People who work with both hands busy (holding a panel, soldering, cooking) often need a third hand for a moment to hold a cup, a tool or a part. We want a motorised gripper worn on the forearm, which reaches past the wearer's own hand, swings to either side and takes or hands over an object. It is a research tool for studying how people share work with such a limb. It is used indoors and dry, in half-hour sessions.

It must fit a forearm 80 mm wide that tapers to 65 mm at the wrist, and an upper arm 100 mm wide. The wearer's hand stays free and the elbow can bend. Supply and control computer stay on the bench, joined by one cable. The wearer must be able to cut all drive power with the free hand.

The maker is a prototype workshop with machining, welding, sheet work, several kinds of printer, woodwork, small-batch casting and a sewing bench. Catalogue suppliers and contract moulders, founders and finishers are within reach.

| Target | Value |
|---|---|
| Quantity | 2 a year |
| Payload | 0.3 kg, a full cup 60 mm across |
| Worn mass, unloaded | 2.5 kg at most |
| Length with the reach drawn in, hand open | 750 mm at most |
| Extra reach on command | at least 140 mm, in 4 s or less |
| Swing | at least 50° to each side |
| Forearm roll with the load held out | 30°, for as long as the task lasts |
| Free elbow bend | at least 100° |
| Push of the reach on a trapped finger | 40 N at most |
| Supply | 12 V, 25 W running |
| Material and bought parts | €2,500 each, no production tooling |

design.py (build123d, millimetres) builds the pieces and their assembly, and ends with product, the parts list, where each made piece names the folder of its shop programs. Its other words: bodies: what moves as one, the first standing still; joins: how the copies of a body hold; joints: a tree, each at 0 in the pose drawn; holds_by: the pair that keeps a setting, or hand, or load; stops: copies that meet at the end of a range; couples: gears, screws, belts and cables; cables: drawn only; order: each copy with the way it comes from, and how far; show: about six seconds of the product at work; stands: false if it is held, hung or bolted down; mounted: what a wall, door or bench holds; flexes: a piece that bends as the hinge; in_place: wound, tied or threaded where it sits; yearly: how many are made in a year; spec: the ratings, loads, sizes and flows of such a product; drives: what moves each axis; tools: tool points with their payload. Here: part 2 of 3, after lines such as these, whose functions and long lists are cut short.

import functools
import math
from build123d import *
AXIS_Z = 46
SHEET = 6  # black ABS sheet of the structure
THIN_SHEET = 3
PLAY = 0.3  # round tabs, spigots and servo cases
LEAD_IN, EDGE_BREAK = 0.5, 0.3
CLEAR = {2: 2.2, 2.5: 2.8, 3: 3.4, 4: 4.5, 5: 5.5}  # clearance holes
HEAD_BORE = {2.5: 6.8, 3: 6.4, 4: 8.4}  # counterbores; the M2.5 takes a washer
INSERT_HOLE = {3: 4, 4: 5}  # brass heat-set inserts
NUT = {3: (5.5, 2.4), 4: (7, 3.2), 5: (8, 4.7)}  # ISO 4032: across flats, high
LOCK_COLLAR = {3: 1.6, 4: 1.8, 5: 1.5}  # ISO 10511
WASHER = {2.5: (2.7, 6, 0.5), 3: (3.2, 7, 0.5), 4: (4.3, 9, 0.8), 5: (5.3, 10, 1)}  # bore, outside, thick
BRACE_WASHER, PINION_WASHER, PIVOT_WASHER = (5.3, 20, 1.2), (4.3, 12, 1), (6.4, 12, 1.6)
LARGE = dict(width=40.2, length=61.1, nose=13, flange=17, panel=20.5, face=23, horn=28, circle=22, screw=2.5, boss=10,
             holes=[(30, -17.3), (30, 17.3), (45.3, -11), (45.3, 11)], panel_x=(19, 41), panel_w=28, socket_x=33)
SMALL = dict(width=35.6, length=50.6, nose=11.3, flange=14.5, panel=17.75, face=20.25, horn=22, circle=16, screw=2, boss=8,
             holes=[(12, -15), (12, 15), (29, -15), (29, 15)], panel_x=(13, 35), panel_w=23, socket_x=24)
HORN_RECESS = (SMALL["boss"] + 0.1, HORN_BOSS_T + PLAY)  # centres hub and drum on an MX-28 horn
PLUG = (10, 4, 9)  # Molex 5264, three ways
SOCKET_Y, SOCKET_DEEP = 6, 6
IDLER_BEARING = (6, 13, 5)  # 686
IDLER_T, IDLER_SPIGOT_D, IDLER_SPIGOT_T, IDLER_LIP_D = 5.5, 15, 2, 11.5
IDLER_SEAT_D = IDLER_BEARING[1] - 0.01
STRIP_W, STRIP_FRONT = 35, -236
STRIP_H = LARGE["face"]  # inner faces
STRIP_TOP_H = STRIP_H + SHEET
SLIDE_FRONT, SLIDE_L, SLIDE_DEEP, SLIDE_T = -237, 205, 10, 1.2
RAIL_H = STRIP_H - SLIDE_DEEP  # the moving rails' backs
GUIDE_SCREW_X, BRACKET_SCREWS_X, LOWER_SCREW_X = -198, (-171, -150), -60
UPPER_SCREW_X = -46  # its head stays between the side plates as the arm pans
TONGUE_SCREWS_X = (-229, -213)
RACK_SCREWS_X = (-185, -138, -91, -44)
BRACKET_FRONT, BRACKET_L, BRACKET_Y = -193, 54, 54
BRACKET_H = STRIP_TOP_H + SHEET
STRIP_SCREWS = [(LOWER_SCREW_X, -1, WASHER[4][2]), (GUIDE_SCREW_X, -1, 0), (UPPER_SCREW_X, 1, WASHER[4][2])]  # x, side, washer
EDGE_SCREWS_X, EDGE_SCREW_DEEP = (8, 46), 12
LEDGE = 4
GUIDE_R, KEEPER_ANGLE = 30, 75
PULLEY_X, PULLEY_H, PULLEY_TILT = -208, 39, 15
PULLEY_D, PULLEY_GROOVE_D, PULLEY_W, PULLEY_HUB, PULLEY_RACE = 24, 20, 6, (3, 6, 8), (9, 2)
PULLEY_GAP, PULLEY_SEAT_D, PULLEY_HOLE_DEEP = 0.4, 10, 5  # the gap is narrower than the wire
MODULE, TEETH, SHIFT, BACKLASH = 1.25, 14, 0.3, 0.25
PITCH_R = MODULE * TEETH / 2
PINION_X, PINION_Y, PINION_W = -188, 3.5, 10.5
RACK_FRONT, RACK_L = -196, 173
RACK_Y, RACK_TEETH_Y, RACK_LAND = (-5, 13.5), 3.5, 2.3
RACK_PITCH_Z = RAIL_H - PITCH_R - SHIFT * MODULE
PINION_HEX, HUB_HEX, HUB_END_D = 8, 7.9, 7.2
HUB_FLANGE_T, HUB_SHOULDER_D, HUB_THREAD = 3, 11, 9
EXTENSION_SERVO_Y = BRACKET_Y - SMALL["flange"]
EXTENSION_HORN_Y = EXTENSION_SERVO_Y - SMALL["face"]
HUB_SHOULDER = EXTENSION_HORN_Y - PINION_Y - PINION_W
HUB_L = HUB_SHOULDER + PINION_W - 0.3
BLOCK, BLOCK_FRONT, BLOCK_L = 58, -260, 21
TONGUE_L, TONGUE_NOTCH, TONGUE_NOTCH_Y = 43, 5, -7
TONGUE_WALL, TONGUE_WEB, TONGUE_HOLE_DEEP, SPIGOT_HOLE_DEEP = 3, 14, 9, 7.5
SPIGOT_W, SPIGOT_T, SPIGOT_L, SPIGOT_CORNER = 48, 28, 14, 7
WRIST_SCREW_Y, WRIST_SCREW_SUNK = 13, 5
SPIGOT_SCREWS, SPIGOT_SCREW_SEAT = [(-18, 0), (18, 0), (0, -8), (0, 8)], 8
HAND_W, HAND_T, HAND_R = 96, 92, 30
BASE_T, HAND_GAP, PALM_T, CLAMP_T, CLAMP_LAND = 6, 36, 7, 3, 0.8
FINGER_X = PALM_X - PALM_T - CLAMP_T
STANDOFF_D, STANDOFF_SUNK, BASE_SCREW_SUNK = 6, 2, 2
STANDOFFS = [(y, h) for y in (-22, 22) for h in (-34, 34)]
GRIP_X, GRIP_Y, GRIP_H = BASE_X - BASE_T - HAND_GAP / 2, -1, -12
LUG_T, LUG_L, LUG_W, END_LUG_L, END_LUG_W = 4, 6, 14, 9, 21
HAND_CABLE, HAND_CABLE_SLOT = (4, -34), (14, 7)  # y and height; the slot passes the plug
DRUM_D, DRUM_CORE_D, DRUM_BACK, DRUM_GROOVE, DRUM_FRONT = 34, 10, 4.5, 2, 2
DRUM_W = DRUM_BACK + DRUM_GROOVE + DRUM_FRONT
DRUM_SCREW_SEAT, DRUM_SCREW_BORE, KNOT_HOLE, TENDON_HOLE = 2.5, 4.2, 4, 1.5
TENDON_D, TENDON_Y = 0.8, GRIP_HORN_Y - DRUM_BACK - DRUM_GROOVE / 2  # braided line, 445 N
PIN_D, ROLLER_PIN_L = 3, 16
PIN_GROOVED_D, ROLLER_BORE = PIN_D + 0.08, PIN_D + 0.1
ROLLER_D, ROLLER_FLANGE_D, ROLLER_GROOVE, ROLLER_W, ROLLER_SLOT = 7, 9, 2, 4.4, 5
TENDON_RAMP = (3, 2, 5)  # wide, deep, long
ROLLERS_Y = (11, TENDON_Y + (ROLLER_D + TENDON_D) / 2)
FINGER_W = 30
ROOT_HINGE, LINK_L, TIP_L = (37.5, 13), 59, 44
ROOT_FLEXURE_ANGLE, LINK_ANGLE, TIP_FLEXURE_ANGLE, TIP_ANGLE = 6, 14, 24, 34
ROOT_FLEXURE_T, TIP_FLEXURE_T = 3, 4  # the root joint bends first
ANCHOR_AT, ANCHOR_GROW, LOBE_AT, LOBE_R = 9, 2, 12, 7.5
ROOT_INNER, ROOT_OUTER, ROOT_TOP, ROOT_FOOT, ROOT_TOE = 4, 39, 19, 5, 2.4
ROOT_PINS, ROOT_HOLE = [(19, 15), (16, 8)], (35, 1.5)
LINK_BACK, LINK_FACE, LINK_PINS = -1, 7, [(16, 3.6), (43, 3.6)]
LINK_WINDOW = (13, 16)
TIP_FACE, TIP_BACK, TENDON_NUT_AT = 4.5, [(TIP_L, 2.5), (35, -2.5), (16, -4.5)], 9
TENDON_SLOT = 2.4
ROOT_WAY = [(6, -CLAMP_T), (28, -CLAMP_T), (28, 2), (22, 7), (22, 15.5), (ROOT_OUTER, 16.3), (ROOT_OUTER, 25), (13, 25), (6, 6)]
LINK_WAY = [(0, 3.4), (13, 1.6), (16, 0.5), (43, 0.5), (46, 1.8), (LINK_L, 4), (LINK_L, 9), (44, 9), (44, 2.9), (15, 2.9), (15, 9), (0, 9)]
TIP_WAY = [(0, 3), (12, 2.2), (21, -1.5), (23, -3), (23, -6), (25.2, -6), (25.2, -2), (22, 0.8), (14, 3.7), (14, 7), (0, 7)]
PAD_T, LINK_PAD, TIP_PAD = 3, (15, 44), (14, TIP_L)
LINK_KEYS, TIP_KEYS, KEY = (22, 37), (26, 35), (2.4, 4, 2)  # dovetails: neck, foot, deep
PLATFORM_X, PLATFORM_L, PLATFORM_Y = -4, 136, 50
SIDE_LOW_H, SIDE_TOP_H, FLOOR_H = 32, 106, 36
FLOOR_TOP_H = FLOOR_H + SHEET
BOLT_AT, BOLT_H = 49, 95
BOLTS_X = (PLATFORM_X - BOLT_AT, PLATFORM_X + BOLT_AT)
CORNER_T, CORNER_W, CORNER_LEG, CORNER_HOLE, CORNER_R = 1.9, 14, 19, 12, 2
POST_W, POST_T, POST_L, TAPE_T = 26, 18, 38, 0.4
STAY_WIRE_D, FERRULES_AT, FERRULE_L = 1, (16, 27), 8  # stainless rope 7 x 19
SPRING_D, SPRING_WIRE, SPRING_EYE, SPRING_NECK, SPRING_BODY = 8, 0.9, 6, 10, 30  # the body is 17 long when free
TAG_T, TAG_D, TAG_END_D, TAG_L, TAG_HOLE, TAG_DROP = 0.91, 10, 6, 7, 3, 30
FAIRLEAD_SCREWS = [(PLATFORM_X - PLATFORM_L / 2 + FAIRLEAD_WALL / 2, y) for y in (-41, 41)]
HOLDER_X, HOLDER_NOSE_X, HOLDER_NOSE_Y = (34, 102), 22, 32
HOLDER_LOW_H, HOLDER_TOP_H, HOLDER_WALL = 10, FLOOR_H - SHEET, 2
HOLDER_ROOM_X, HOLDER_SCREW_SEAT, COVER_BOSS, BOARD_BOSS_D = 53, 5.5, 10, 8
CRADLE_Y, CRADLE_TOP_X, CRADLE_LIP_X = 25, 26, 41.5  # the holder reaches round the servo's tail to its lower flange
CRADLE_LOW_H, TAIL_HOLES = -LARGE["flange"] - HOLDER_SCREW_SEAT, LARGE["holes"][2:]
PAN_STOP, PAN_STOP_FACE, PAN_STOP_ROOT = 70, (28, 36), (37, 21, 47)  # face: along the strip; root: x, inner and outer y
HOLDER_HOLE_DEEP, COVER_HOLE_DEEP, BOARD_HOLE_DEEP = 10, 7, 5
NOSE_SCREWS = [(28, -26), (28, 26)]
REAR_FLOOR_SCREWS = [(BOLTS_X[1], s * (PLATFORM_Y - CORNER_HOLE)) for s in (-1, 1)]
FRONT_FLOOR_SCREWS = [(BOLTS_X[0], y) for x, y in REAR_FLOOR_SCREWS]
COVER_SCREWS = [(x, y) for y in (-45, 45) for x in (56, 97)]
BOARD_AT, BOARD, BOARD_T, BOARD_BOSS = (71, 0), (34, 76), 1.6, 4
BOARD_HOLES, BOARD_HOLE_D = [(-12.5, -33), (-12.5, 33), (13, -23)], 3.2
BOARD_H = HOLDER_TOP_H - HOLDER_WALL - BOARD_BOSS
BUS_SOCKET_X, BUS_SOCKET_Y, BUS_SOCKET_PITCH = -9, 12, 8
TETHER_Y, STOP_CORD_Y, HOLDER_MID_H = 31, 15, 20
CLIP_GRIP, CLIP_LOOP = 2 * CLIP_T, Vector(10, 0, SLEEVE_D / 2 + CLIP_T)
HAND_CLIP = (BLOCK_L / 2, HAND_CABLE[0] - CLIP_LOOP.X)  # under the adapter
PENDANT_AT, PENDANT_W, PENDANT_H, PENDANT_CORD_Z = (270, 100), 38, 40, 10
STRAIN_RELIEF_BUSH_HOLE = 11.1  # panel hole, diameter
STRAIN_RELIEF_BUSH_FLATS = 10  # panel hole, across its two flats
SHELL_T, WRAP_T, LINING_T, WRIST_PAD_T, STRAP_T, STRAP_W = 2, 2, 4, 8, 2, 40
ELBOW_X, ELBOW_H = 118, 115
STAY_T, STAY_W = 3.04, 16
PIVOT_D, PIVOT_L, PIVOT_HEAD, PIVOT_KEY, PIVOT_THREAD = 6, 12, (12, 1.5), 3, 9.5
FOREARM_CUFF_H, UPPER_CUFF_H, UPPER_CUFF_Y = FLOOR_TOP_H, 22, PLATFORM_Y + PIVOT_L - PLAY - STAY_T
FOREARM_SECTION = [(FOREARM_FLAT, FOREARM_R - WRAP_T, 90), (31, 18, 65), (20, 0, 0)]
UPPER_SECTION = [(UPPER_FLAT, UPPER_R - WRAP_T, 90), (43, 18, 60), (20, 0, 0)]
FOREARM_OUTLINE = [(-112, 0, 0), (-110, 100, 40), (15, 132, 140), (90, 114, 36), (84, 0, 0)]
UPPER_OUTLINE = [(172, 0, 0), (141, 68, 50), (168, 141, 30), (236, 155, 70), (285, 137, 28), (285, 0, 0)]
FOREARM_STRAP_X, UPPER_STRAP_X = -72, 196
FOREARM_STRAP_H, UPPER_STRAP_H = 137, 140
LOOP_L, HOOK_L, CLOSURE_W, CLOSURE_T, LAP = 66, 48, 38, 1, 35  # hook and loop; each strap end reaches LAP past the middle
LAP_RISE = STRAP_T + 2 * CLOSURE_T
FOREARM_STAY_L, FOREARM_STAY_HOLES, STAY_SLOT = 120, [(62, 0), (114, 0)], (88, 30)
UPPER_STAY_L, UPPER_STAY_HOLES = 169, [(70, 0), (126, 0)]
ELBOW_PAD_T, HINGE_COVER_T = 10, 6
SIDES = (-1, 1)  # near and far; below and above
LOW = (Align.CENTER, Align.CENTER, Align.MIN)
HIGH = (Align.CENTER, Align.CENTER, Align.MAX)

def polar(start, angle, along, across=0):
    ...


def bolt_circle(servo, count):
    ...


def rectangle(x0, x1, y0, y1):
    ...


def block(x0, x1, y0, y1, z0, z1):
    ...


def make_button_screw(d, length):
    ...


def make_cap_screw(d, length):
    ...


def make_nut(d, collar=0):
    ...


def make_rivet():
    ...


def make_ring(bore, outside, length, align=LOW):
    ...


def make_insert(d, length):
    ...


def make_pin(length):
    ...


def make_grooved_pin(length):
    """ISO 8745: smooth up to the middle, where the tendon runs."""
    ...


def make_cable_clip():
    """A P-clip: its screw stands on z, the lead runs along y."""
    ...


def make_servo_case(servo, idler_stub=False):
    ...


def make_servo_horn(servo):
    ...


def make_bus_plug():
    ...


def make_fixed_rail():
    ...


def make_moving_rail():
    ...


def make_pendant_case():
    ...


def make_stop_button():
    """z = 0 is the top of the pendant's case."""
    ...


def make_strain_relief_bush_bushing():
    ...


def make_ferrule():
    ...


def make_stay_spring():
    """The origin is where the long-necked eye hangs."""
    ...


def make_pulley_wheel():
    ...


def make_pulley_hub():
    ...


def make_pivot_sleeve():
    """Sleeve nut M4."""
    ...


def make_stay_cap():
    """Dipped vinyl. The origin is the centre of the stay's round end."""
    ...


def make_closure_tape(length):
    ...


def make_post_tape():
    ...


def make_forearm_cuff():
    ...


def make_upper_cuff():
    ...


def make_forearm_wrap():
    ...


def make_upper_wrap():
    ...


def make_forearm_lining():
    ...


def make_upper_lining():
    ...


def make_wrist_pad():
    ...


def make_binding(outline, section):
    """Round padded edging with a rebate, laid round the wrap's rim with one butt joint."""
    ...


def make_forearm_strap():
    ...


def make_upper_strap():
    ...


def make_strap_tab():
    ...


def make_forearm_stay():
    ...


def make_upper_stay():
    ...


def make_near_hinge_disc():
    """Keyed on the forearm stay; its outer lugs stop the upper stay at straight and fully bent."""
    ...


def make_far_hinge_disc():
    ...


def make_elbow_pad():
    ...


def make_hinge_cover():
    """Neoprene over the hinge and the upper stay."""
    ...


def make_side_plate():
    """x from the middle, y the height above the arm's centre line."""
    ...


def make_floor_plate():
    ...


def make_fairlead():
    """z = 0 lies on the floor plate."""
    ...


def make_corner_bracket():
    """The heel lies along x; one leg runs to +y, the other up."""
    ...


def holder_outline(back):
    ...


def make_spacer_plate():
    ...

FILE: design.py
def make_servo_holder():
    """z is the height above the arm's centre line. The room at the back holds the bus board."""
    ceiling, wall_x = HOLDER_TOP_H - HOLDER_WALL, HOLDER_X[1]
    with BuildPart() as holder:
        with BuildSketch(Plane.XY.offset(HOLDER_LOW_H)):
            add(holder_outline(wall_x))
        extrude(amount=HOLDER_TOP_H - HOLDER_LOW_H)
        with BuildSketch(Plane.XZ):  # cradle
            Polygon((CRADLE_TOP_X, HOLDER_LOW_H), (CRADLE_LIP_X, -LARGE["flange"]), (CRADLE_LIP_X, CRADLE_LOW_H), (HOLDER_ROOM_X, CRADLE_LOW_H), (HOLDER_ROOM_X, HOLDER_LOW_H), align=None)
        extrude(amount=CRADLE_Y, both=True)
        with BuildSketch(Plane.XY.offset(STRIP_H)):  # pan stops
            x, inner, outer = PAN_STOP_ROOT
            Polygon((x, inner), (x, outer), *[polar((0, 0), 180 - PAN_STOP, along, -STRIP_W / 2) for along in PAN_STOP_FACE[::-1]], align=None)
            mirror(about=Plane.XZ)
        extrude(amount=HOLDER_TOP_H - STRIP_H)
        half = LARGE["width"] / 2 + PLAY
        add(block(0, LARGE["length"] - LARGE["nose"] + PLAY, -half, half, -LARGE["flange"] - PLAY, LARGE["flange"]), mode=Mode.SUBTRACT)  # seat of the servo
        with Locations(*[(x, y, CRADLE_LOW_H) for x, y in TAIL_HOLES]):
            Cylinder(CLEAR[2.5] / 2, HOLDER_SCREW_SEAT, align=LOW, mode=Mode.SUBTRACT)
        half = LARGE["panel_w"] / 2 + PLAY
        add(block(0, LARGE["panel_x"][1] + PLAY, -half, half, 0, LARGE["panel"] + LEAD_IN), mode=Mode.SUBTRACT)
        with BuildSketch(Plane.XY.offset(HOLDER_LOW_H)):
            add(rectangle(HOLDER_ROOM_X, wall_x - HOLDER_WALL, HOLDER_WALL - PLATFORM_Y, PLATFORM_Y - HOLDER_WALL))
            with Locations(*COVER_SCREWS):
                RectangleRounded(COVER_BOSS, COVER_BOSS, 3, mode=Mode.SUBTRACT)
        extrude(amount=ceiling - HOLDER_LOW_H, mode=Mode.SUBTRACT)
        with Locations(*[(BOARD_AT[0] + x, BOARD_AT[1] - y, BOARD_H) for x, y in BOARD_HOLES]):
            Cylinder(BOARD_BOSS_D / 2, BOARD_BOSS, align=LOW)
            Cylinder(INSERT_HOLE[3] / 2, BOARD_HOLE_DEEP, align=LOW, mode=Mode.SUBTRACT)
        with Locations(*[(x, y, HOLDER_LOW_H) for x, y in COVER_SCREWS]):
            Cylinder(INSERT_HOLE[3] / 2, COVER_HOLE_DEEP, align=LOW, mode=Mode.SUBTRACT)
        with Locations(*[(x, y, HOLDER_TOP_H) for x, y in NOSE_SCREWS + REAR_FLOOR_SCREWS]):
            Hole(INSERT_HOLE[4] / 2, HOLDER_HOLE_DEEP)
        with Locations(*[(x, y, HOLDER_TOP_H) for x, y in LARGE["holes"]]):
            CounterBoreHole(CLEAR[2.5] / 2, HEAD_BORE[2.5] / 2, HOLDER_TOP_H - LARGE["flange"] - HOLDER_SCREW_SEAT, HOLDER_TOP_H - LARGE["flange"])
        with BuildSketch(Plane.YZ.offset(wall_x)):
            with Locations((TETHER_Y, HOLDER_MID_H), (STOP_CORD_Y, HOLDER_MID_H)):
                Circle(STRAIN_RELIEF_BUSH_HOLE / 2)
            add(rectangle(-PLATFORM_Y, PLATFORM_Y, HOLDER_MID_H - STRAIN_RELIEF_BUSH_FLATS / 2, HOLDER_MID_H + STRAIN_RELIEF_BUSH_FLATS / 2), mode=Mode.INTERSECT)
        extrude(amount=-HOLDER_WALL, mode=Mode.SUBTRACT)
    return holder.part


def make_holder_cover():
    with BuildPart() as cover:
        with BuildSketch() as outline:
            add(rectangle(HOLDER_ROOM_X - HOLDER_WALL, HOLDER_X[1], -PLATFORM_Y, PLATFORM_Y))
            fillet(outline.vertices(), 3)
            add(rectangle(HOLDER_ROOM_X - HOLDER_WALL, HOLDER_ROOM_X + PLAY, -CRADLE_Y - PLAY, CRADLE_Y + PLAY), mode=Mode.SUBTRACT)
            with Locations((HOLDER_ROOM_X, BOARD_AT[1] - BUS_SOCKET_Y)):
                RectangleRounded(2 * (BOARD_AT[0] + BUS_SOCKET_X - HOLDER_ROOM_X) + PLUG[0] + 4, 4 * BUS_SOCKET_PITCH + 2, 3, mode=Mode.SUBTRACT)  # the bus plugs pass
        extrude(amount=THIN_SHEET)
        with Locations(*COVER_SCREWS):
            Hole(CLEAR[3] / 2)
    return cover.part


def make_bus_board():
    with BuildPart() as board:
        with BuildSketch():
            Rectangle(*BOARD)
        extrude(amount=BOARD_T)
        with Locations(*BOARD_HOLES):
            Hole(BOARD_HOLE_D / 2)
    return board.part


def make_stay_post():
    with BuildPart() as post:
        Box(POST_W, POST_T, POST_L, align=LOW)
        Hole(CLEAR[5] / 2)
    return post.part


def make_spring_tag():
    with BuildPart() as tag:
        with BuildSketch():
            with BuildLine():
                slope = math.degrees(math.acos((TAG_D - TAG_END_D) / 2 / TAG_L))
                big, small = ([polar((x, 0), side * slope, d / 2) for side in SIDES] for x, d in ((0, TAG_D), (TAG_L, TAG_END_D)))
                ThreePointArc(big[0], (-TAG_D / 2, 0), big[1])
                ThreePointArc(small[0], (TAG_L + TAG_END_D / 2, 0), small[1])
                for ends in zip(big, small):
                    Line(*ends)
            make_face()
        extrude(amount=TAG_T)
        Hole(CLEAR[5] / 2)
        with Locations((TAG_L, 0)):
            Hole(TAG_HOLE / 2)
    return tag.part


# ---------------------------------------------------------------- forearm

def make_strip(centre_d, screws, rear_x):
    with BuildPart() as strip:
        with BuildSketch() as outline:
            add(rectangle(STRIP_FRONT, 0, -STRIP_W / 2, STRIP_W / 2))
            fillet(outline.vertices().group_by(Axis.X)[0], 1)
            Circle(STRIP_W / 2)
        extrude(amount=SHEET)
        Hole(centre_d / 2)
        with Locations(*bolt_circle(LARGE, screws)):  # MX-64 horn: M2.5 on a 22 circle
            Hole(CLEAR[2.5] / 2)
        with Locations(*[(x, 0) for x in (GUIDE_SCREW_X, *BRACKET_SCREWS_X, rear_x)]):
            Hole(CLEAR[4] / 2)
    return strip.part


def make_upper_strip():
    return make_strip(LARGE["boss"] + PLAY, 8, UPPER_SCREW_X)


def make_lower_strip():
    return make_strip(IDLER_SPIGOT_D + PLAY, 4, LOWER_SCREW_X)


def make_pan_idler():
    """z = 0 is the face toward the servo."""
    with BuildPart() as idler:
        Cylinder(LARGE["horn"] / 2, IDLER_T, align=LOW)
        Cylinder(IDLER_SPIGOT_D / 2, IDLER_T + IDLER_SPIGOT_T, align=LOW)
        chamfer(idler.edges().sort_by(Axis.Z)[-1], EDGE_BREAK)
        Hole(IDLER_LIP_D / 2)
        Cylinder(IDLER_SEAT_D / 2, IDLER_T, align=LOW, mode=Mode.SUBTRACT)
        chamfer(idler.edges().group_by(Axis.Z)[0], EDGE_BREAK)
        with Locations(*bolt_circle(LARGE, 4)):
            Hole(1.25)  # M2.5
    return idler.part


def make_bracket_plate():
    """x from the front edge."""
    with BuildPart() as plate:
        with BuildSketch():
            add(rectangle(0, BRACKET_L, -STRIP_W / 2, BRACKET_Y))
        extrude(amount=SHEET)
        with Locations(*[(x - BRACKET_FRONT, 0) for x in BRACKET_SCREWS_X]):
            Hole(CLEAR[4] / 2)
        with Locations(*[Location((x, BRACKET_Y, SHEET / 2), (-90, 0, 0)) for x in EDGE_SCREWS_X]):
            Hole(1.5, EDGE_SCREW_DEEP)  # M3
            Hole(1.25, EDGE_SCREW_DEEP + 2)
    return plate.part


def make_motor_plate():
    """x from the front edge, y the height, z = 0 the outer face."""
    servo_x = PINION_X - BRACKET_FRONT
    with BuildPart() as plate:
        with BuildSketch():
            add(rectangle(0, BRACKET_L, -BRACKET_H, BRACKET_H))
            add(rectangle(servo_x + SMALL["panel_x"][0] - PLAY, servo_x + SMALL["panel_x"][1] + PLAY, -SMALL["panel_w"] / 2 - PLAY, SMALL["panel_w"] / 2 + PLAY), mode=Mode.SUBTRACT)
        extrude(amount=SHEET)
        for side in SIDES:  # ledges for the bracket plates
            add(block(0, BRACKET_L, side * (STRIP_TOP_H - PLAY / 2), side * (STRIP_TOP_H - LEDGE), SHEET, SHEET + LEDGE))
        chamfer([edge for edge in plate.edges().group_by(Axis.Z)[-1].filter_by(Axis.X)], LEAD_IN)
        with Locations(*[(servo_x + x, y) for x, y in SMALL["holes"]]):
            Hole(CLEAR[2.5] / 2)
        with Locations(*[(x, side * (STRIP_TOP_H + SHEET / 2)) for x in EDGE_SCREWS_X for side in SIDES]):
            Hole(CLEAR[3] / 2)
    return plate.part


PULLEY = Pos(PULLEY_X, 0, PULLEY_H) * Rot(0, -PULLEY_TILT, 0)
PULLEY_SEAT = PULLEY * Pos(0, 0, -PULLEY_HUB[2] / 2)


def make_stay_guide():
    """z is the height above the arm's centre line. Its flat back bears on the bracket plate; the keeper round the pulley's front holds the wire in the groove."""
    with BuildPart() as guide:
        with BuildSketch(Plane.XY.offset(STRIP_TOP_H)):
            with Locations((BRACKET_FRONT, 0)):
                Circle(GUIDE_R)
            split(bisect_by=Plane.YZ.offset(BRACKET_FRONT), keep=Keep.BOTTOM)
        extrude(amount=SHEET)
        with BuildSketch(Plane(PULLEY_SEAT)):  # keeper
            Circle(PULLEY_D / 2 + PULLEY_GAP + 2)
            Polygon((0, 0), *[polar((0, 0), 180 + k * KEEPER_ANGLE, 2 * PULLEY_D) for k in (-1, 0, 1)], align=None, mode=Mode.INTERSECT)
        extrude(amount=PULLEY_HUB[2] - 1)
        with Locations(PULLEY_SEAT):
            Cylinder(PULLEY_D / 2 + PULLEY_GAP, PULLEY_HUB[2], align=LOW, mode=Mode.SUBTRACT)
            Cylinder(PULLEY_SEAT_D / 2, 3, align=HIGH)
            Cylinder(INSERT_HOLE[3] / 2, PULLEY_HOLE_DEEP, align=HIGH, mode=Mode.SUBTRACT)
        with Locations((GUIDE_SCREW_X, 0)):
            Hole(CLEAR[4] / 2)
    return guide.part


def make_pinion_hub():
    """z = 0 seats on the horn."""
    with BuildPart() as hub:
        Cylinder(SMALL["horn"] / 2, HUB_FLANGE_T, align=LOW)
        Cylinder(HUB_SHOULDER_D / 2, HUB_SHOULDER, align=LOW)
        with BuildSketch():
            RegularPolygon(HUB_HEX / 2, 6, major_radius=False)
        extrude(amount=HUB_L)
        with BuildSketch(Plane.XZ):  # lead-in
            Polygon((HUB_END_D / 2, HUB_L), (HUB_END_D / 2 + 2, HUB_L - 2), (HUB_END_D / 2 + 2, HUB_L), align=None)
        revolve(axis=Axis.Z, mode=Mode.SUBTRACT)
        Cylinder(HORN_RECESS[0] / 2, HORN_RECESS[1], align=LOW, mode=Mode.SUBTRACT)
        with Locations((0, 0, HUB_L)):
            Hole(2, HUB_THREAD)  # M4
            Hole(1.65)
        with Locations(*bolt_circle(SMALL, 4)):  # MX-28 horn: M2 on a 16 circle
            Hole(CLEAR[2] / 2)
    return hub.part


def make_pinion():
    base, tip, root = PITCH_R * math.cos(math.radians(20)), PITCH_R + (1 + SHIFT) * MODULE, PITCH_R - (1.25 - SHIFT) * MODULE
    tooth = (math.pi / 2 + 2 * SHIFT * math.tan(math.radians(20))) * MODULE - BACKLASH / 2
    involute = lambda r: math.degrees(math.tan(math.acos(base / r)) - math.acos(base / r))
    half = lambda r: math.degrees(tooth / 2 / PITCH_R) + involute(PITCH_R) - involute(r)
    radii = [base + (tip - base) * k / 4 for k in range(5)]
    with BuildPart() as pinion:
        with BuildSketch():
            with BuildLine():
                for k in range(TEETH):
                    at, gap = 360 * k / TEETH, 180 / TEETH
                    for side in SIDES:
                        Spline(*[polar((0, 0), at + side * half(r), r) for r in radii])
                        Line(polar((0, 0), at + side * half(base), base), polar((0, 0), at + side * half(base), root))
                    ThreePointArc(*[polar((0, 0), at + side * half(tip), tip) for side in (-1, 0, 1)])
                    ThreePointArc(*[polar((0, 0), at + gap + side * (gap - half(base)), root) for side in (-1, 0, 1)])
            make_face()
            RegularPolygon(PINION_HEX / 2, 6, major_radius=False, mode=Mode.SUBTRACT)
        extrude(amount=PINION_W)
    return pinion.part


RACK_GAPS = [PINION_X - RACK_FRONT + (k + 0.5) * math.pi * MODULE for k in range(-2, 42)]


def make_rack():
    """x from the front end, z = 0 lies on the moving rail."""
    flank, half = math.tan(math.radians(20)), (math.pi * MODULE + BACKLASH) / 4
    with BuildPart() as rack:
        add(block(0, RACK_L, *RACK_Y, 0, RACK_LAND))
        add(block(0, RACK_L, RACK_TEETH_Y, RACK_Y[1], 0, RACK_PITCH_Z + MODULE))
        with BuildSketch(Plane.XZ):
            with Locations(*[(x, RACK_PITCH_Z) for x in RACK_GAPS]):
                Polygon(*[(side * (half + z * MODULE * flank), z * MODULE) for side, z in ((-1, -1.25), (1, -1.25), (1, 1.2), (-1, 1.2))], align=None)
        extrude(amount=-RACK_Y[1], mode=Mode.SUBTRACT)
        with Locations(*[(x - RACK_FRONT, 0) for x in RACK_SCREWS_X]):
            Hole(CLEAR[3] / 2)
    return rack.part


# ---------------------------------------------------------------- hand. Plates: x across, y the height, z forward

def spigot_outline(grow):
    with BuildSketch(mode=Mode.PRIVATE) as outline:
        Rectangle(SPIGOT_W + 2 * grow, SPIGOT_T + 2 * grow)
        chamfer(outline.vertices(), SPIGOT_CORNER)
    return outline.sketch


def make_adapter():
    """x = 0 is the face toward the hand."""
    end = BLOCK_L + TONGUE_L
    with BuildPart() as adapter:
        add(block(0, BLOCK_L, -BLOCK / 2, BLOCK / 2, -BLOCK / 2, BLOCK / 2))
        add(block(0, end, -BLOCK / 2, BLOCK / 2, -RAIL_H, RAIL_H))
        add(block(end - TONGUE_NOTCH, end, TONGUE_NOTCH_Y, BLOCK, -RAIL_H, RAIL_H), mode=Mode.SUBTRACT)  # room for pinion and servo
        with BuildSketch(Plane.YZ.offset(end)) as pockets:  # lighten the tongue
            for side in SIDES:
                add(rectangle(side * TONGUE_WEB / 2, side * (BLOCK / 2 - TONGUE_WALL), TONGUE_WALL - RAIL_H, RAIL_H - TONGUE_WALL))
            chamfer(pockets.vertices(), 3)
        extrude(amount=-TONGUE_L, mode=Mode.SUBTRACT)
        fillet([edge for edge in adapter.edges().filter_by(Axis.Y) if abs(edge.center().Z) > BLOCK / 2 - 1], 1)
        with BuildSketch(Plane.YZ):  # the two screws draw the spigot against the socket's roof
            with Locations((0, -PLAY)):
                add(spigot_outline(PLAY))
        extrude(amount=SPIGOT_L + LEAD_IN, mode=Mode.SUBTRACT)
        chamfer(adapter.faces().sort_by(Axis.X)[0].inner_wires()[0].edges(), LEAD_IN)
        with Locations(*[(SPIGOT_L / 2, side * WRIST_SCREW_Y, BLOCK / 2) for side in SIDES]):
            CounterBoreHole(CLEAR[4] / 2, HEAD_BORE[4] / 2, WRIST_SCREW_SUNK, BLOCK / 2)
        with Locations((*HAND_CLIP, -BLOCK / 2)):
            Cylinder(INSERT_HOLE[3] / 2, TONGUE_HOLE_DEEP, align=LOW, mode=Mode.SUBTRACT)
        for side, turn in ((1, 0), (-1, 180)):
            with Locations(*[Location((x - BLOCK_FRONT, 0, side * RAIL_H), (turn, 0, 0)) for x in TONGUE_SCREWS_X]):
                Hole(INSERT_HOLE[4] / 2, TONGUE_HOLE_DEEP)
    return adapter.part


def make_wrist_spigot():
    """z = 0 is the end inside the adapter."""
    with BuildPart() as spigot:
        with BuildSketch():
            add(spigot_outline(0))
        extrude(amount=SPIGOT_L)
        chamfer(spigot.edges().group_by(Axis.Z)[0], LEAD_IN)
        with Locations(*[Location((x, y, 0), (180, 0, 0)) for x, y in SPIGOT_SCREWS]):
            CounterBoreHole(CLEAR[3] / 2, HEAD_BORE[3] / 2, SPIGOT_L - SPIGOT_SCREW_SEAT, SPIGOT_L)
        with Locations(*[Location((side * WRIST_SCREW_Y, SPIGOT_T / 2, SPIGOT_L / 2), (-90, 0, 0)) for side in SIDES]):
            Hole(INSERT_HOLE[4] / 2, SPIGOT_HOLE_DEEP)
    return spigot.part


def make_backing_disc():
    with BuildPart() as disc:
        with BuildSketch():
            RectangleRounded(HAND_W, HAND_T, HAND_R)
            with Locations((-HAND_CABLE[0], HAND_CABLE[1])):
                SlotOverall(*HAND_CABLE_SLOT, mode=Mode.SUBTRACT)
        extrude(amount=THIN_SHEET)
        with Locations(*SPIGOT_SCREWS):
            Hole(CLEAR[3] / 2)
    return disc.part


# The plates' x runs to the product's -y.
SERVO_SIDES = (-GRIP_Y - SMALL["flange"], -GRIP_Y + SMALL["flange"])  # far and near flange
LUGS_H = [GRIP_H + x for x, y in SMALL["holes"][::2]]


def make_base_plate():
    far, near = SERVO_SIDES
    low, high = GRIP_H - SMALL["nose"] - PLAY, GRIP_H + SMALL["length"] - SMALL["nose"] + PLAY
    with BuildPart() as base:
        with BuildSketch():
            RectangleRounded(HAND_W, HAND_T, HAND_R)
            with Locations((-HAND_CABLE[0], HAND_CABLE[1])):
                SlotOverall(*HAND_CABLE_SLOT, mode=Mode.SUBTRACT)
        extrude(amount=BASE_T)
        fillet(base.edges().group_by(Axis.Z)[-1], 1)
        add(block(near + PLAY, near + PLAY + LUG_T, LUGS_H[1] - LUG_W / 2, LUGS_H[1] + LUG_W / 2, BASE_T, BASE_T + LUG_L))
        add(block(far, far - LUG_T, LUGS_H[0] - LUG_W / 2, LUGS_H[1] + LUG_W / 2, BASE_T, BASE_T + LUG_L))
        add(block(-GRIP_Y - END_LUG_W / 2, -GRIP_Y + END_LUG_W / 2, low, low - LUG_T, BASE_T, BASE_T + END_LUG_L))
        add(block(-GRIP_Y - END_LUG_W / 2, -GRIP_Y + END_LUG_W / 2, high, high + LUG_T, BASE_T, BASE_T + LUG_L))
        with Locations(*[Location((far, h, BASE_T + HAND_GAP / 2 - SMALL["holes"][1][1]), (0, 90, 0)) for h in LUGS_H]):
            Hole(CLEAR[2.5] / 2, LUG_T)
        with Locations(*[(y, h, BASE_T) for y, h in STANDOFFS]):
            CounterBoreHole(CLEAR[3] / 2, STANDOFF_D / 2 + PLAY, STANDOFF_SUNK)
        with Locations(*STANDOFFS):
            Cylinder(HEAD_BORE[3] / 2, BASE_SCREW_SUNK, align=LOW, mode=Mode.SUBTRACT)
        with Locations(*SPIGOT_SCREWS):
            Cylinder(INSERT_HOLE[3] / 2, BASE_T, align=LOW, mode=Mode.SUBTRACT)
    return base.part


def make_palm_plate():
    """z = 0 is the face toward the servo."""
    far, near = SERVO_SIDES
    with BuildPart() as palm:
        with BuildSketch():
            RectangleRounded(HAND_W, HAND_T, HAND_R)
        extrude(amount=PALM_T)
        fillet(palm.edges().group_by(Axis.Z)[0], 1)
        add(block(near + PLAY, near + PLAY + LUG_T, LUGS_H[1] - LUG_W / 2, LUGS_H[1] + LUG_W / 2, 0, -LUG_L))
        add(block(far - PLAY, far - PLAY - LUG_T, LUGS_H[0] - LUG_W / 2, LUGS_H[1] + LUG_W / 2, 0, -LUG_L))
        with BuildSketch():  # the tendons' way to the drum
            add(rectangle(-ROLLERS_Y[0] - ROLLER_D, -ROLLERS_Y[1] + ROLLER_D, -ROLLER_SLOT / 2, ROLLER_SLOT / 2))
        extrude(amount=PALM_T, mode=Mode.SUBTRACT)
        with BuildSketch(Plane.YZ.offset(-TENDON_Y)):  # they slope down to its core
            with Locations((-ROLLER_SLOT / 2, 0)):
                Polygon((0, 0), (0, TENDON_RAMP[2]), (-TENDON_RAMP[1], 0), align=None)
        extrude(amount=TENDON_RAMP[0] / 2, both=True, mode=Mode.SUBTRACT)
        for y in ROLLERS_Y:
            add(block(-y - (PIN_D + PLAY) / 2, -y + (PIN_D + PLAY) / 2, -ROLLER_PIN_L / 2 - PLAY, ROLLER_PIN_L / 2 + PLAY, PALM_T - PIN_D, PALM_T), mode=Mode.SUBTRACT)
        with Locations(*[Location((y, h, 0), (180, 0, 0)) for y, h in STANDOFFS]):
            CounterBoreHole(CLEAR[3] / 2, STANDOFF_D / 2 + PLAY, STANDOFF_SUNK)
    return palm.part


def make_finger_clamp():
    """Its two windows draw the roots' dovetails onto the palm."""
    with BuildPart() as clamp:
        with BuildSketch():
            RectangleRounded(HAND_W, HAND_T, HAND_R)
        extrude(amount=CLAMP_T)
        chamfer(clamp.edges().group_by(Axis.Z)[-1], LEAD_IN)
        with BuildSketch(Plane.XZ):
            Polygon((ROOT_INNER - CLAMP_T, 0), (ROOT_OUTER + CLAMP_T, 0), (ROOT_OUTER, CLAMP_T), (ROOT_INNER, CLAMP_T), align=None)
            add(rectangle(ROOT_INNER - CLAMP_LAND, ROOT_OUTER + CLAMP_LAND, 0, CLAMP_T))
            mirror(about=Plane.YZ)
        extrude(amount=FINGER_W / 2 + PLAY, both=True, mode=Mode.SUBTRACT)
        with Locations(*STANDOFFS):
            Hole(CLEAR[3] / 2)
    return clamp.part


def make_tendon_drum():
    """z = 0 seats on the horn."""
    with BuildPart() as drum:
        Cylinder(DRUM_D / 2, DRUM_W, align=LOW)
        with BuildSketch(Plane.XY.offset(DRUM_BACK)):
            Circle(DRUM_D / 2)
            Circle(DRUM_CORE_D / 2, mode=Mode.SUBTRACT)
        extrude(amount=DRUM_GROOVE, mode=Mode.SUBTRACT)
        Cylinder(HORN_RECESS[0] / 2, HORN_RECESS[1], align=LOW, mode=Mode.SUBTRACT)
        Hole(KNOT_HOLE / 2)
        with Locations(*[(x, y, DRUM_W) for x, y in bolt_circle(SMALL, 4)]):  # MX-28 horn: M2 on a 16 circle
            CounterBoreHole(CLEAR[2] / 2, DRUM_SCREW_BORE / 2, DRUM_W - DRUM_SCREW_SEAT)
        with Locations((0, 0, DRUM_BACK + DRUM_GROOVE / 2)):
            Cylinder(TENDON_HOLE / 2, DRUM_CORE_D + 1, rotation=(0, 90, 0), mode=Mode.SUBTRACT)
    return drum.part


def make_tendon_roller():
    with BuildPart() as roller:
        Cylinder(ROLLER_FLANGE_D / 2, ROLLER_W, align=LOW)
        with BuildSketch(Plane.XY.offset(ROLLER_W / 2)):
            Circle(ROLLER_FLANGE_D / 2)
            Circle(ROLLER_D / 2, mode=Mode.SUBTRACT)
        extrude(amount=ROLLER_GROOVE / 2, both=True, mode=Mode.SUBTRACT)
        Hole(ROLLER_BORE / 2)
    return roller.part


def flexure_outline(thickness, centre=(0, 0), angle=0):
    with BuildSketch(mode=Mode.PRIVATE) as outline:
        with Locations(Location(centre, angle)):
            Rectangle(2 * ANCHOR_AT, thickness)
            with GridLocations(2 * ANCHOR_AT, 0, 2, 1):
                Circle((thickness + ANCHOR_GROW) / 2)
    return outline.sketch


def key_outline(places, face):
    neck, foot, deep = KEY
    with BuildSketch(mode=Mode.PRIVATE) as keys:
        with Locations(*[(x, face) for x in places]):
            Polygon((-neck / 2, 0), (-foot / 2, -deep), (foot / 2, -deep), (neck / 2, 0), align=None)
    return keys.sketch


def make_flexure(thickness):
    with BuildPart() as flexure:
        with BuildSketch():
            add(flexure_outline(thickness))
        extrude(amount=FINGER_W / 2, both=True)
    return flexure.part


def make_root_flexure():
    return make_flexure(ROOT_FLEXURE_T)


def make_tip_flexure():
    return make_flexure(TIP_FLEXURE_T)


def make_pad(span, face, keys):
    with BuildPart() as pad:
        with BuildSketch() as outline:
            add(rectangle(*span, face, face + PAD_T))
            fillet(outline.vertices().group_by(Axis.Y)[-1], 1.5)
            add(key_outline(keys, face))
        extrude(amount=FINGER_W / 2, both=True)
    return pad.part


def make_link_pad():
    return make_pad(LINK_PAD, LINK_FACE, LINK_KEYS)


def make_tip_pad():
    return make_pad(TIP_PAD, TIP_FACE, TIP_KEYS)


def make_finger_root():
    lobe = polar(ROOT_HINGE, ROOT_FLEXURE_ANGLE, -LOBE_AT)
    with BuildPart() as root:
        with BuildSketch() as outline:
            Polygon((ROOT_INNER - ROOT_TOE, -ROOT_TOE), (ROOT_INNER - ROOT_TOE, -CLAMP_T), (ROOT_OUTER + ROOT_TOE, -CLAMP_T), (ROOT_OUTER + ROOT_TOE, -ROOT_TOE), (ROOT_OUTER, 0),
                    (ROOT_OUTER, ROOT_FOOT), (lobe[0], ROOT_FOOT + 1), (lobe[0], ROOT_TOP), (ROOT_INNER, ROOT_TOP), (ROOT_INNER, 0), align=None)
            fillet(outline.vertices().sort_by_distance((ROOT_INNER, ROOT_TOP, 0))[0], 4)
            fillet(outline.vertices().sort_by_distance((ROOT_OUTER, ROOT_FOOT, 0))[0], 2)
            with Locations(lobe):
                Circle(LOBE_R)
            add(flexure_outline(ROOT_FLEXURE_T, ROOT_HINGE, ROOT_FLEXURE_ANGLE), mode=Mode.SUBTRACT)
            with Locations(*ROOT_PINS, ROOT_HOLE):
                Circle(PIN_D / 2, mode=Mode.SUBTRACT)
        extrude(amount=FINGER_W / 2, both=True)
        with BuildSketch():
            Polygon(*ROOT_WAY, align=None)
        extrude(amount=ROLLER_SLOT / 2, both=True, mode=Mode.SUBTRACT)
    return root.part


def make_finger_link():
    inward, outward = ROOT_FLEXURE_ANGLE - LINK_ANGLE, TIP_FLEXURE_ANGLE - LINK_ANGLE
    with BuildPart() as link:
        with BuildSketch() as outline:
            add(rectangle(LOBE_AT - 1, LINK_L - LOBE_AT + 1, LINK_BACK, LINK_FACE))
            fillet(outline.vertices().group_by(Axis.Y)[-1], 2.5)
            with Locations(polar((0, 0), inward, LOBE_AT), polar((LINK_L, 0), outward, -LOBE_AT)):
                Circle(LOBE_R)
            fillet([v for v in outline.vertices() if abs(v.Y - LINK_BACK) < 0.01], 4)
            add(flexure_outline(ROOT_FLEXURE_T, (0, 0), inward), mode=Mode.SUBTRACT)
            add(flexure_outline(TIP_FLEXURE_T, (LINK_L, 0), outward), mode=Mode.SUBTRACT)
            add(key_outline(LINK_KEYS, LINK_FACE), mode=Mode.SUBTRACT)
            with Locations(*LINK_PINS):
                Circle(PIN_D / 2, mode=Mode.SUBTRACT)
        extrude(amount=FINGER_W / 2, both=True)
        with BuildSketch():
            Polygon(*LINK_WAY, align=None)
        extrude(amount=TENDON_SLOT / 2, both=True, mode=Mode.SUBTRACT)
        with Locations((LINK_L / 2, LINK_PINS[0][1] - 0.7, 0)):
            Box(LINK_WINDOW[0], 10, LINK_WINDOW[1], align=(Align.CENTER, Align.MAX, Align.CENTER), mode=Mode.SUBTRACT)
    return link.part

def make_finger_tip():
    inward = TIP_FLEXURE_ANGLE - TIP_ANGLE
    with BuildPart() as tip:
        with BuildSketch() as outline:
            Polygon((LOBE_AT - 1, TIP_FACE), *TIP_BACK[::-1], (TIP_L, TIP_FACE), align=None)
            with Locations(polar((0, 0), inward, LOBE_AT + 0.5, -0.7)):
                Circle(LOBE_R)
            fillet(outline.vertices().sort_by_distance((20, -4, 0))[0], 5)
            add(flexure_outline(TIP_FLEXURE_T, (0, 0), inward), mode=Mode.SUBTRACT)
            add(key_outline(TIP_KEYS, TIP_FACE), mode=Mode.SUBTRACT)
        extrude(amount=FINGER_W / 2, both=True)
        with BuildSketch():
            Polygon(*TIP_WAY, align=None)
        extrude(amount=TENDON_SLOT / 2, both=True, mode=Mode.SUBTRACT)
    return tip.part


# ---------------------------------------------------------------- places

X, Y, Z = Vector(1, 0, 0), Vector(0, 1, 0), Vector(0, 0, 1)


def point(x, y, h):
    return [x, y, AXIS_Z + h]


def at(x, y, h, up=Z, along=None):
    along = along or (Y if abs(up.X) else X)
    return Location(Plane(origin=point(x, y, h), x_dir=along, z_dir=up))


def hand_plate(x):
    return at(x, 0, 0, -X, -Y)


PAN_SERVO = at(0, 0, 0)
EXTENSION_SERVO = at(PINION_X, EXTENSION_SERVO_Y, 0, -Y)
GRIP_SERVO = at(GRIP_X, GRIP_Y, GRIP_H, -Y, Z)
HUB = at(PINION_X, EXTENSION_HORN_Y, 0, -Y)
DRUM = GRIP_SERVO * Pos(0, 0, SMALL["face"])
ROOTS = [at(FINGER_X, 0, 0, side * Z, side * Y) for side in SIDES]
LINKS = [root * Location(ROOT_HINGE, LINK_ANGLE) for root in ROOTS]
TIPS = [link * Location((LINK_L, 0), TIP_ANGLE - LINK_ANGLE) for link in LINKS]
TIP_BACK_ANGLE = math.degrees(math.atan2(TIP_BACK[1][1] - TIP_BACK[2][1], TIP_BACK[1][0] - TIP_BACK[2][0]))
ANCHOR = Location(polar(TIP_BACK[2], TIP_BACK_ANGLE, TENDON_NUT_AT), TIP_BACK_ANGLE) * Rot(90, 0, 0)
SIDE_Y = PLATFORM_Y + SHEET
POST_Y = SIDE_Y + POST_L
POST_NUT_Y = POST_Y + WASHER[5][2] + NUT[5][1]  # outer face
WIRE_Y = POST_NUT_Y + STAY_WIRE_D / 2
WIRE_R, WIRE_LEAVES = (PULLEY_GROOVE_D + STAY_WIRE_D) / 2, 66
WIRE_EYE = Vector(point(PLATFORM_X, -WIRE_Y, BOLT_H))
WIRE_TURN = [(at(0, 0, 0) * PULLEY * Pos(*polar((0, 0), 180 - k * WIRE_LEAVES / 2, WIRE_R))).position for k in range(-2, 3)]
TAG = at(PLATFORM_X, POST_NUT_Y, BOLT_H, Y, -X) * Rot(0, 0, -TAG_DROP)
SPRING_START = (TAG * Pos(TAG_L + TAG_HOLE / 2 - 0.8 * SPRING_WIRE, 0, TAG_T / 2)).position
NEAR_WAY, FAR_WAY = ((turn - start).normalized() for turn, start in zip(WIRE_TURN[::4], (WIRE_EYE, SPRING_START)))
SPRING = Location(Plane(origin=SPRING_START, x_dir=FAR_WAY.cross(Y).cross(FAR_WAY), z_dir=FAR_WAY))
SPRING_END = SPRING_START + FAR_WAY * (SPRING_EYE - SPRING_WIRE + SPRING_NECK + SPRING_BODY + (SPRING_D - SPRING_WIRE) / 2)
FERRULES = [Location(Plane(origin=start + way * along, x_dir=way.cross(Z).cross(way), z_dir=way))
            for start, way, along in (*[(WIRE_EYE, NEAR_WAY, along) for along in FERRULES_AT], (SPRING_END, FAR_WAY, FERRULE_L))]
PENDANT = Pos(*PENDANT_AT) * Rot(0, 0, 180)
CLOSURES = [(FOREARM_STRAP_X + STRAP_W / 2, 0, FOREARM_STRAP_H + STRAP_T), (UPPER_STRAP_X + STRAP_W / 2, 0, UPPER_STRAP_H + STRAP_T)]
BOARD_PLACE = at(*BOARD_AT, BOARD_H, -Z)
COVER_H = HOLDER_LOW_H - THIN_SHEET
PLATE_SCREWS = [(BRACKET_FRONT + x, BRACKET_Y + SHEET, s * (STRIP_TOP_H + SHEET / 2)) for s in SIDES for x in EDGE_SCREWS_X]
CLIPS = [at(*COVER_SCREWS[2], COVER_H, -Z, Y), at(*COVER_SCREWS[3], COVER_H, -Z, -X), at(*PLATE_SCREWS[0], Y, X + Z), at(BLOCK_FRONT + HAND_CLIP[0], HAND_CLIP[1], -BLOCK / 2, -Z, Y)]
CLIP_SCREWS = [clip * Pos(0, 0, CLIP_GRIP) for clip in CLIPS]


def plug_place(servo_place, servo, side):
    return servo_place * Pos(servo["socket_x"], side * SOCKET_Y, SOCKET_DEEP - servo["panel"]) * Rot(180, 0, 0)


PLUGS = [plug_place(PAN_SERVO, LARGE, -1), plug_place(EXTENSION_SERVO, SMALL, -1), plug_place(GRIP_SERVO, SMALL, 1), plug_place(PAN_SERVO, LARGE, 1)]

if __name__ == "__main__":
    button, cap, insert, nut, ring = (functools.cache(make) for make in (make_button_screw, make_cap_screw, make_insert, make_nut, make_ring))
    small_case, small_horn, plug = make_servo_case(SMALL), make_servo_horn(SMALL), make_bus_plug()
    forearm_stay, upper_stay, rivet, elbow_pad, hinge_cover = make_forearm_stay(), make_upper_stay(), make_rivet(), make_elbow_pad(), make_hinge_cover()
    pivot_sleeve, stay_cap, loop_tape, hook_tape, bushing = make_pivot_sleeve(), make_stay_cap(), make_closure_tape(LOOP_L), make_closure_tape(HOOK_L), make_strain_relief_bush_bushing()
    side_plate, corner_bracket, post, tape, ferrule = make_side_plate(), make_corner_bracket(), make_stay_post(), make_post_tape(), make_ferrule()
    fixed_rail, moving_rail, bracket_plate = make_fixed_rail(), make_moving_rail(), make_bracket_plate()
    root, link, tip, roller = make_finger_root(), make_finger_link(), make_finger_tip(), make_tendon_roller()
    root_flexure, tip_flexure, link_pad, tip_pad = make_root_flexure(), make_tip_flexure(), make_link_pad(), make_tip_pad()
    guide_pin, roller_pin, cable_clip = make_grooved_pin(FINGER_W), make_pin(ROLLER_PIN_L), make_cable_clip()
    assembly = Compound(children=[
        at(0, 0, FOREARM_CUFF_H) * make_forearm_cuff(),  # Forearm cuff-1
        at(0, 0, FOREARM_CUFF_H + SHELL_T) * make_forearm_wrap(),  # Forearm wrap-1
        at(0, 0, FOREARM_CUFF_H + SHELL_T + WRAP_T) * make_forearm_lining(),  # Forearm lining-1
        at(0, 0, FOREARM_CUFF_H + SHELL_T + WRAP_T + LINING_T) * make_wrist_pad(),  # Wrist pad-1
        at(0, 0, FOREARM_CUFF_H + SHELL_T) * make_binding(FOREARM_OUTLINE, FOREARM_SECTION),  # Forearm binding-1
        at(FOREARM_STRAP_X, 0, FOREARM_STRAP_H + STRAP_T, -Z) * make_forearm_strap(),  # Forearm strap-1
        at(FOREARM_STRAP_X, 0, FOREARM_STRAP_H + STRAP_T + LAP_RISE, -Z) * make_strap_tab(),  # Strap tab-1
        at(0, 0, UPPER_CUFF_H) * make_upper_cuff(),  # Upper cuff-1
        at(0, 0, UPPER_CUFF_H + SHELL_T) * make_upper_wrap(),  # Upper wrap-1
        at(0, 0, UPPER_CUFF_H + SHELL_T + WRAP_T) * make_upper_lining(),  # Upper lining-1
        at(0, 0, UPPER_CUFF_H + SHELL_T) * make_binding(UPPER_OUTLINE, UPPER_SECTION),  # Upper binding-1
        at(UPPER_STRAP_X, 0, UPPER_CUFF_H - STRAP_T) * make_upper_strap(),  # Upper strap-1
        *[at(x, y, h) * loop_tape for x, y, h in CLOSURES],  # Loop tape
        *[at(x, y, h + CLOSURE_T) * hook_tape for x, y, h in CLOSURES],  # Hook tape
        *[at(ELBOW_X, s * PLATFORM_Y, ELBOW_H, s * Y, -X) * forearm_stay for s in SIDES],  # Forearm stay
        *[at(ELBOW_X, y, ELBOW_H, -Y) * upper_stay for y in (-UPPER_CUFF_Y, UPPER_CUFF_Y + STAY_T)],  # Upper stay
        *[at(ELBOW_X + UPPER_STAY_L, y, ELBOW_H, -Y) * stay_cap for y in (-UPPER_CUFF_Y, UPPER_CUFF_Y + STAY_T)],  # Stay cap
        at(ELBOW_X, -PLATFORM_Y, ELBOW_H, -Y) * make_near_hinge_disc(),  # Near hinge disc-1
        at(ELBOW_X, PLATFORM_Y, ELBOW_H, Y) * make_far_hinge_disc(),  # Far hinge disc-1
        *[at(ELBOW_X, s * UPPER_CUFF_Y, ELBOW_H, -s * Y) * ring(*PIVOT_WASHER) for s in SIDES],  # Pivot washer
        *[at(ELBOW_X, s * PLATFORM_Y, ELBOW_H, -s * Y) * pivot_sleeve for s in SIDES],  # Pivot nut
        *[at(ELBOW_X, s * (PLATFORM_Y + PIVOT_L), ELBOW_H, s * Y) * ring(*WASHER[4]) for s in SIDES],  # Washer M4
        *[at(ELBOW_X, s * (PLATFORM_Y + PIVOT_L + WASHER[4][2]), ELBOW_H, s * Y) * button(4, 8) for s in SIDES],  # Pivot screw
        *[at(ELBOW_X, s * PLATFORM_Y, ELBOW_H, -s * Y) * elbow_pad for s in SIDES],  # Elbow pad
        *[at(ELBOW_X, y, ELBOW_H, -Y) * hinge_cover for y in (-UPPER_CUFF_Y - STAY_T, UPPER_CUFF_Y + STAY_T + HINGE_COVER_T)],  # Hinge cover
        *[at(ELBOW_X - x, s * (PLATFORM_Y - SHELL_T), ELBOW_H + h, -s * Y) * rivet for s in SIDES for x, h in FOREARM_STAY_HOLES],  # Stay rivet
        *[at(ELBOW_X + x, s * (UPPER_CUFF_Y - SHELL_T), ELBOW_H + h, -s * Y) * rivet for s in SIDES for x, h in UPPER_STAY_HOLES],  # Stay rivet
        *[at(PLATFORM_X, y, 0, -Y) * side_plate for y in (-PLATFORM_Y, SIDE_Y)],  # Side plate
        at(0, 0, FLOOR_H) * make_floor_plate(),  # Floor plate-1
        at(0, 0, FLOOR_TOP_H) * make_fairlead(),  # Fairlead-1
        *[at(x, y, FLOOR_H, -Z) * button(3, 10) for x, y in FAIRLEAD_SCREWS],  # Fairlead screw
        *[at(x, s * PLATFORM_Y, FLOOR_TOP_H, Z, -s * X) * corner_bracket for x in BOLTS_X for s in SIDES],  # Corner bracket
        *[at(x, s * SIDE_Y, FLOOR_TOP_H + CORNER_HOLE, s * Y) * button(3, 14) for x in BOLTS_X for s in SIDES],  # Side screw
        *[at(x, s * (PLATFORM_Y - CORNER_T), FLOOR_TOP_H + CORNER_HOLE, -s * Y) * nut(3, LOCK_COLLAR[3]) for x in BOLTS_X for s in SIDES],  # Side nut
        *[at(x, y, FLOOR_H, -Z) * button(4, 16) for x, y in FRONT_FLOOR_SCREWS],  # Floor screw
        *[at(x, y, FLOOR_TOP_H + CORNER_T) * nut(4, LOCK_COLLAR[4]) for x, y in FRONT_FLOOR_SCREWS],  # Floor nut
        *[at(x, y, FLOOR_TOP_H) * button(4, 20) for x, y in NOSE_SCREWS],  # Holder screw
        *[at(x, y, FLOOR_TOP_H + CORNER_T) * button(4, 20) for x, y in REAR_FLOOR_SCREWS],  # Holder screw
        *[at(x, s * (PLATFORM_Y - SHELL_T), BOLT_H, -s * Y) * button(5, 25) for x in BOLTS_X for s in SIDES],  # Brace bolt
        *[at(x, s * SIDE_Y, BOLT_H, s * Y) * ring(*BRACE_WASHER) for x in BOLTS_X for s in SIDES],  # Brace washer
        *[at(x, s * (SIDE_Y + BRACE_WASHER[2]), BOLT_H, s * Y) * nut(5, LOCK_COLLAR[5]) for x in BOLTS_X for s in SIDES],  # Brace nut
        *[at(PLATFORM_X, s * SIDE_Y, BOLT_H, s * Y) * post for s in SIDES],  # Stay post
        *[at(PLATFORM_X, s * (SIDE_Y + 1), BOLT_H, s * Y) * tape for s in SIDES],  # Post tape
        *[at(PLATFORM_X, s * (PLATFORM_Y - SHELL_T), BOLT_H, -s * Y) * button(5, 60) for s in SIDES],  # Post bolt
        *[at(PLATFORM_X, s * POST_Y, BOLT_H, s * Y) * ring(*WASHER[5]) for s in SIDES],  # Post washer
        *[at(PLATFORM_X, s * (POST_Y + WASHER[5][2]), BOLT_H, s * Y) * nut(5) for s in SIDES],  # Post nut
        *[at(PLATFORM_X, s * (POST_NUT_Y + grip), BOLT_H, s * Y) * nut(5, LOCK_COLLAR[5]) for s, grip in zip(SIDES, (STAY_WIRE_D, TAG_T))],  # Stay nut
        *[place * ferrule for place in FERRULES],  # Stay ferrule
        TAG * make_spring_tag(),  # Spring tag-1
        SPRING * make_stay_spring(),  # Stay spring-1
        at(0, 0, HOLDER_TOP_H) * make_spacer_plate(),  # Spacer plate-1
        at(0, 0, 0) * make_servo_holder(),  # Servo holder-1
        *[at(x, y, HOLDER_TOP_H) * insert(4, 8) for x, y in NOSE_SCREWS + REAR_FLOOR_SCREWS],  # Holder insert
        *[at(x, y, HOLDER_LOW_H, -Z) * insert(3, 5) for x, y in COVER_SCREWS],  # Insert M3
        *[BOARD_PLACE * Pos(x, y) * insert(3, 4) for x, y in BOARD_HOLES],  # Board insert
        BOARD_PLACE * make_bus_board(),  # Bus board-1
        *[BOARD_PLACE * Pos(x, y, BOARD_T) * button(3, 6) for x, y in BOARD_HOLES],  # Board screw
        at(0, 0, COVER_H) * make_holder_cover(),  # Holder cover-1
        *[at(x, y, COVER_H, -Z) * button(3, 8) for x, y in COVER_SCREWS[:2]],  # Cover screw
        *[place * cable_clip for place in CLIPS],  # Cable clip
        *[CLIP_SCREWS[k] * button(3, 10) for k in (0, 1, 3)],  # Clip screw
        PENDANT * make_pendant_case(),  # Stop switch housing-1
        PENDANT * Pos(0, 0, PENDANT_H) * make_stop_button(),  # Stop switch button-1
        *[at(HOLDER_X[1], y, HOLDER_MID_H, X) * bushing for y in (TETHER_Y, STOP_CORD_Y)],  # Strain relief
        PAN_SERVO * make_servo_case(LARGE, True),  # Pan servo case-1
        PAN_SERVO * make_servo_horn(LARGE),  # Pan servo horn-1
        *[at(x, y, LARGE["flange"] + HOLDER_SCREW_SEAT) * ring(*WASHER[2.5]) for x, y in LARGE["holes"]],  # Servo washer
        *[at(x, y, LARGE["flange"] + HOLDER_SCREW_SEAT + WASHER[2.5][2]) * cap(2.5, 12) for x, y in LARGE["holes"]],  # Servo screw
        at(0, 0, -STRIP_H) * make_ring(IDLER_BEARING[0], 8.2, IDLER_BEARING[2]),  # Idler bearing inner ring-1
        at(0, 0, -STRIP_H) * make_ring(8.3, *IDLER_BEARING[1:]),  # Idler bearing outer ring-1
        at(0, 0, -STRIP_H, -Z) * ring(*WASHER[3]),  # Washer M3-1
        at(0, 0, -STRIP_H - WASHER[3][2], -Z) * button(3, 8),  # Idler screw-1
        at(0, 0, IDLER_T - STRIP_H, -Z) * make_pan_idler(),  # Pan idler-1
        at(0, 0, STRIP_H) * make_upper_strip(),  # Upper strip-1
        at(0, 0, -STRIP_TOP_H) * make_lower_strip(),  # Lower strip-1
        *[at(x, y, STRIP_TOP_H) * cap(2.5, 10) for x, y in bolt_circle(LARGE, 8)],  # Horn screw
        *[at(x, y, -STRIP_TOP_H, -Z) * cap(2.5, 10) for x, y in bolt_circle(LARGE, 4)],  # Horn screw
        *[at(SLIDE_FRONT, 0, s * STRIP_H, -s * Z) * fixed_rail for s in SIDES],  # Slide fixed rail
        *[at(SLIDE_FRONT, 0, s * STRIP_H, -s * Z) * moving_rail for s in SIDES],  # Slide moving rail
        *[at(x, 0, s * STRIP_TOP_H, s * Z) * ring(*WASHER[4]) for x, s, washer in STRIP_SCREWS if washer],  # Washer M4
        *[at(x, 0, s * (STRIP_TOP_H + washer), s * Z) * button(4, 10) for x, s, washer in STRIP_SCREWS],  # Rail screw
        *[at(BRACKET_FRONT, 0, h) * bracket_plate for h in (-BRACKET_H, STRIP_TOP_H)],  # Bracket plate
        *[at(x, 0, s * BRACKET_H, s * Z) * ring(*WASHER[4]) for s in SIDES for x in BRACKET_SCREWS_X],  # Washer M4
        *[at(x, 0, s * (BRACKET_H + WASHER[4][2]), s * Z) * button(4, 16) for s in SIDES for x in BRACKET_SCREWS_X],  # Bracket screw
        at(BRACKET_FRONT, BRACKET_Y + SHEET, 0, -Y) * make_motor_plate(),  # Motor plate-1
        *[place * button(3, 16) for place in (CLIP_SCREWS[2], *[at(*where, Y) for where in PLATE_SCREWS[1:]])],  # Plate screw
        at(0, 0, 0) * make_stay_guide(),  # Stay guide-1
        at(GUIDE_SCREW_X, 0, BRACKET_H) * button(4, 16),  # Guide screw-1
        at(0, 0, 0) * PULLEY_SEAT * insert(3, 4),  # Pulley insert-1
        at(0, 0, 0) * PULLEY * make_pulley_hub(),  # Stay pulley hub-1
        at(0, 0, 0) * PULLEY * make_pulley_wheel(),  # Stay pulley wheel-1
        at(0, 0, 0) * PULLEY_SEAT * Pos(0, 0, PULLEY_HUB[2]) * button(3, 12),  # Pulley screw-1
        *[place * small_case for place in (EXTENSION_SERVO, GRIP_SERVO)],  # Small servo case
        *[place * small_horn for place in (EXTENSION_SERVO, GRIP_SERVO)],  # Small servo horn
        *[at(PINION_X + x, BRACKET_Y + SHEET, h, Y) * cap(2.5, 12) for x, h in SMALL["holes"]],  # Servo screw
        *[at(x, y, CRADLE_LOW_H, -Z) * ring(*WASHER[2.5]) for x, y in TAIL_HOLES],  # Servo washer
        *[at(x, y, CRADLE_LOW_H - WASHER[2.5][2], -Z) * cap(2.5, 12) for x, y in TAIL_HOLES],  # Servo screw
        *[place * plug for place in PLUGS],  # Bus plug
        HUB * make_pinion_hub(),  # Pinion hub-1
        *[HUB * Pos(x, y, HUB_FLANGE_T) * cap(2, 6) for x, y in bolt_circle(SMALL, 4)],  # Hub screw
        HUB * Pos(0, 0, HUB_SHOULDER) * make_pinion(),  # Pinion-1
        at(PINION_X, PINION_Y, 0, -Y) * ring(*PINION_WASHER),  # Pinion washer-1
        at(PINION_X, PINION_Y - PINION_WASHER[2], 0, -Y) * button(4, 8),  # Pinion screw-1
        at(RACK_FRONT, 0, -RAIL_H) * make_rack(),  # Rack-1
        *[at(x, 0, RACK_LAND - RAIL_H) * button(3, 6) for x in RACK_SCREWS_X],  # Rack screw
        at(BLOCK_FRONT, 0, 0) * make_adapter(),  # Adapter-1
        *[at(x, 0, s * RAIL_H, s * Z) * insert(4, 6) for s in SIDES for x in TONGUE_SCREWS_X],  # Insert M4
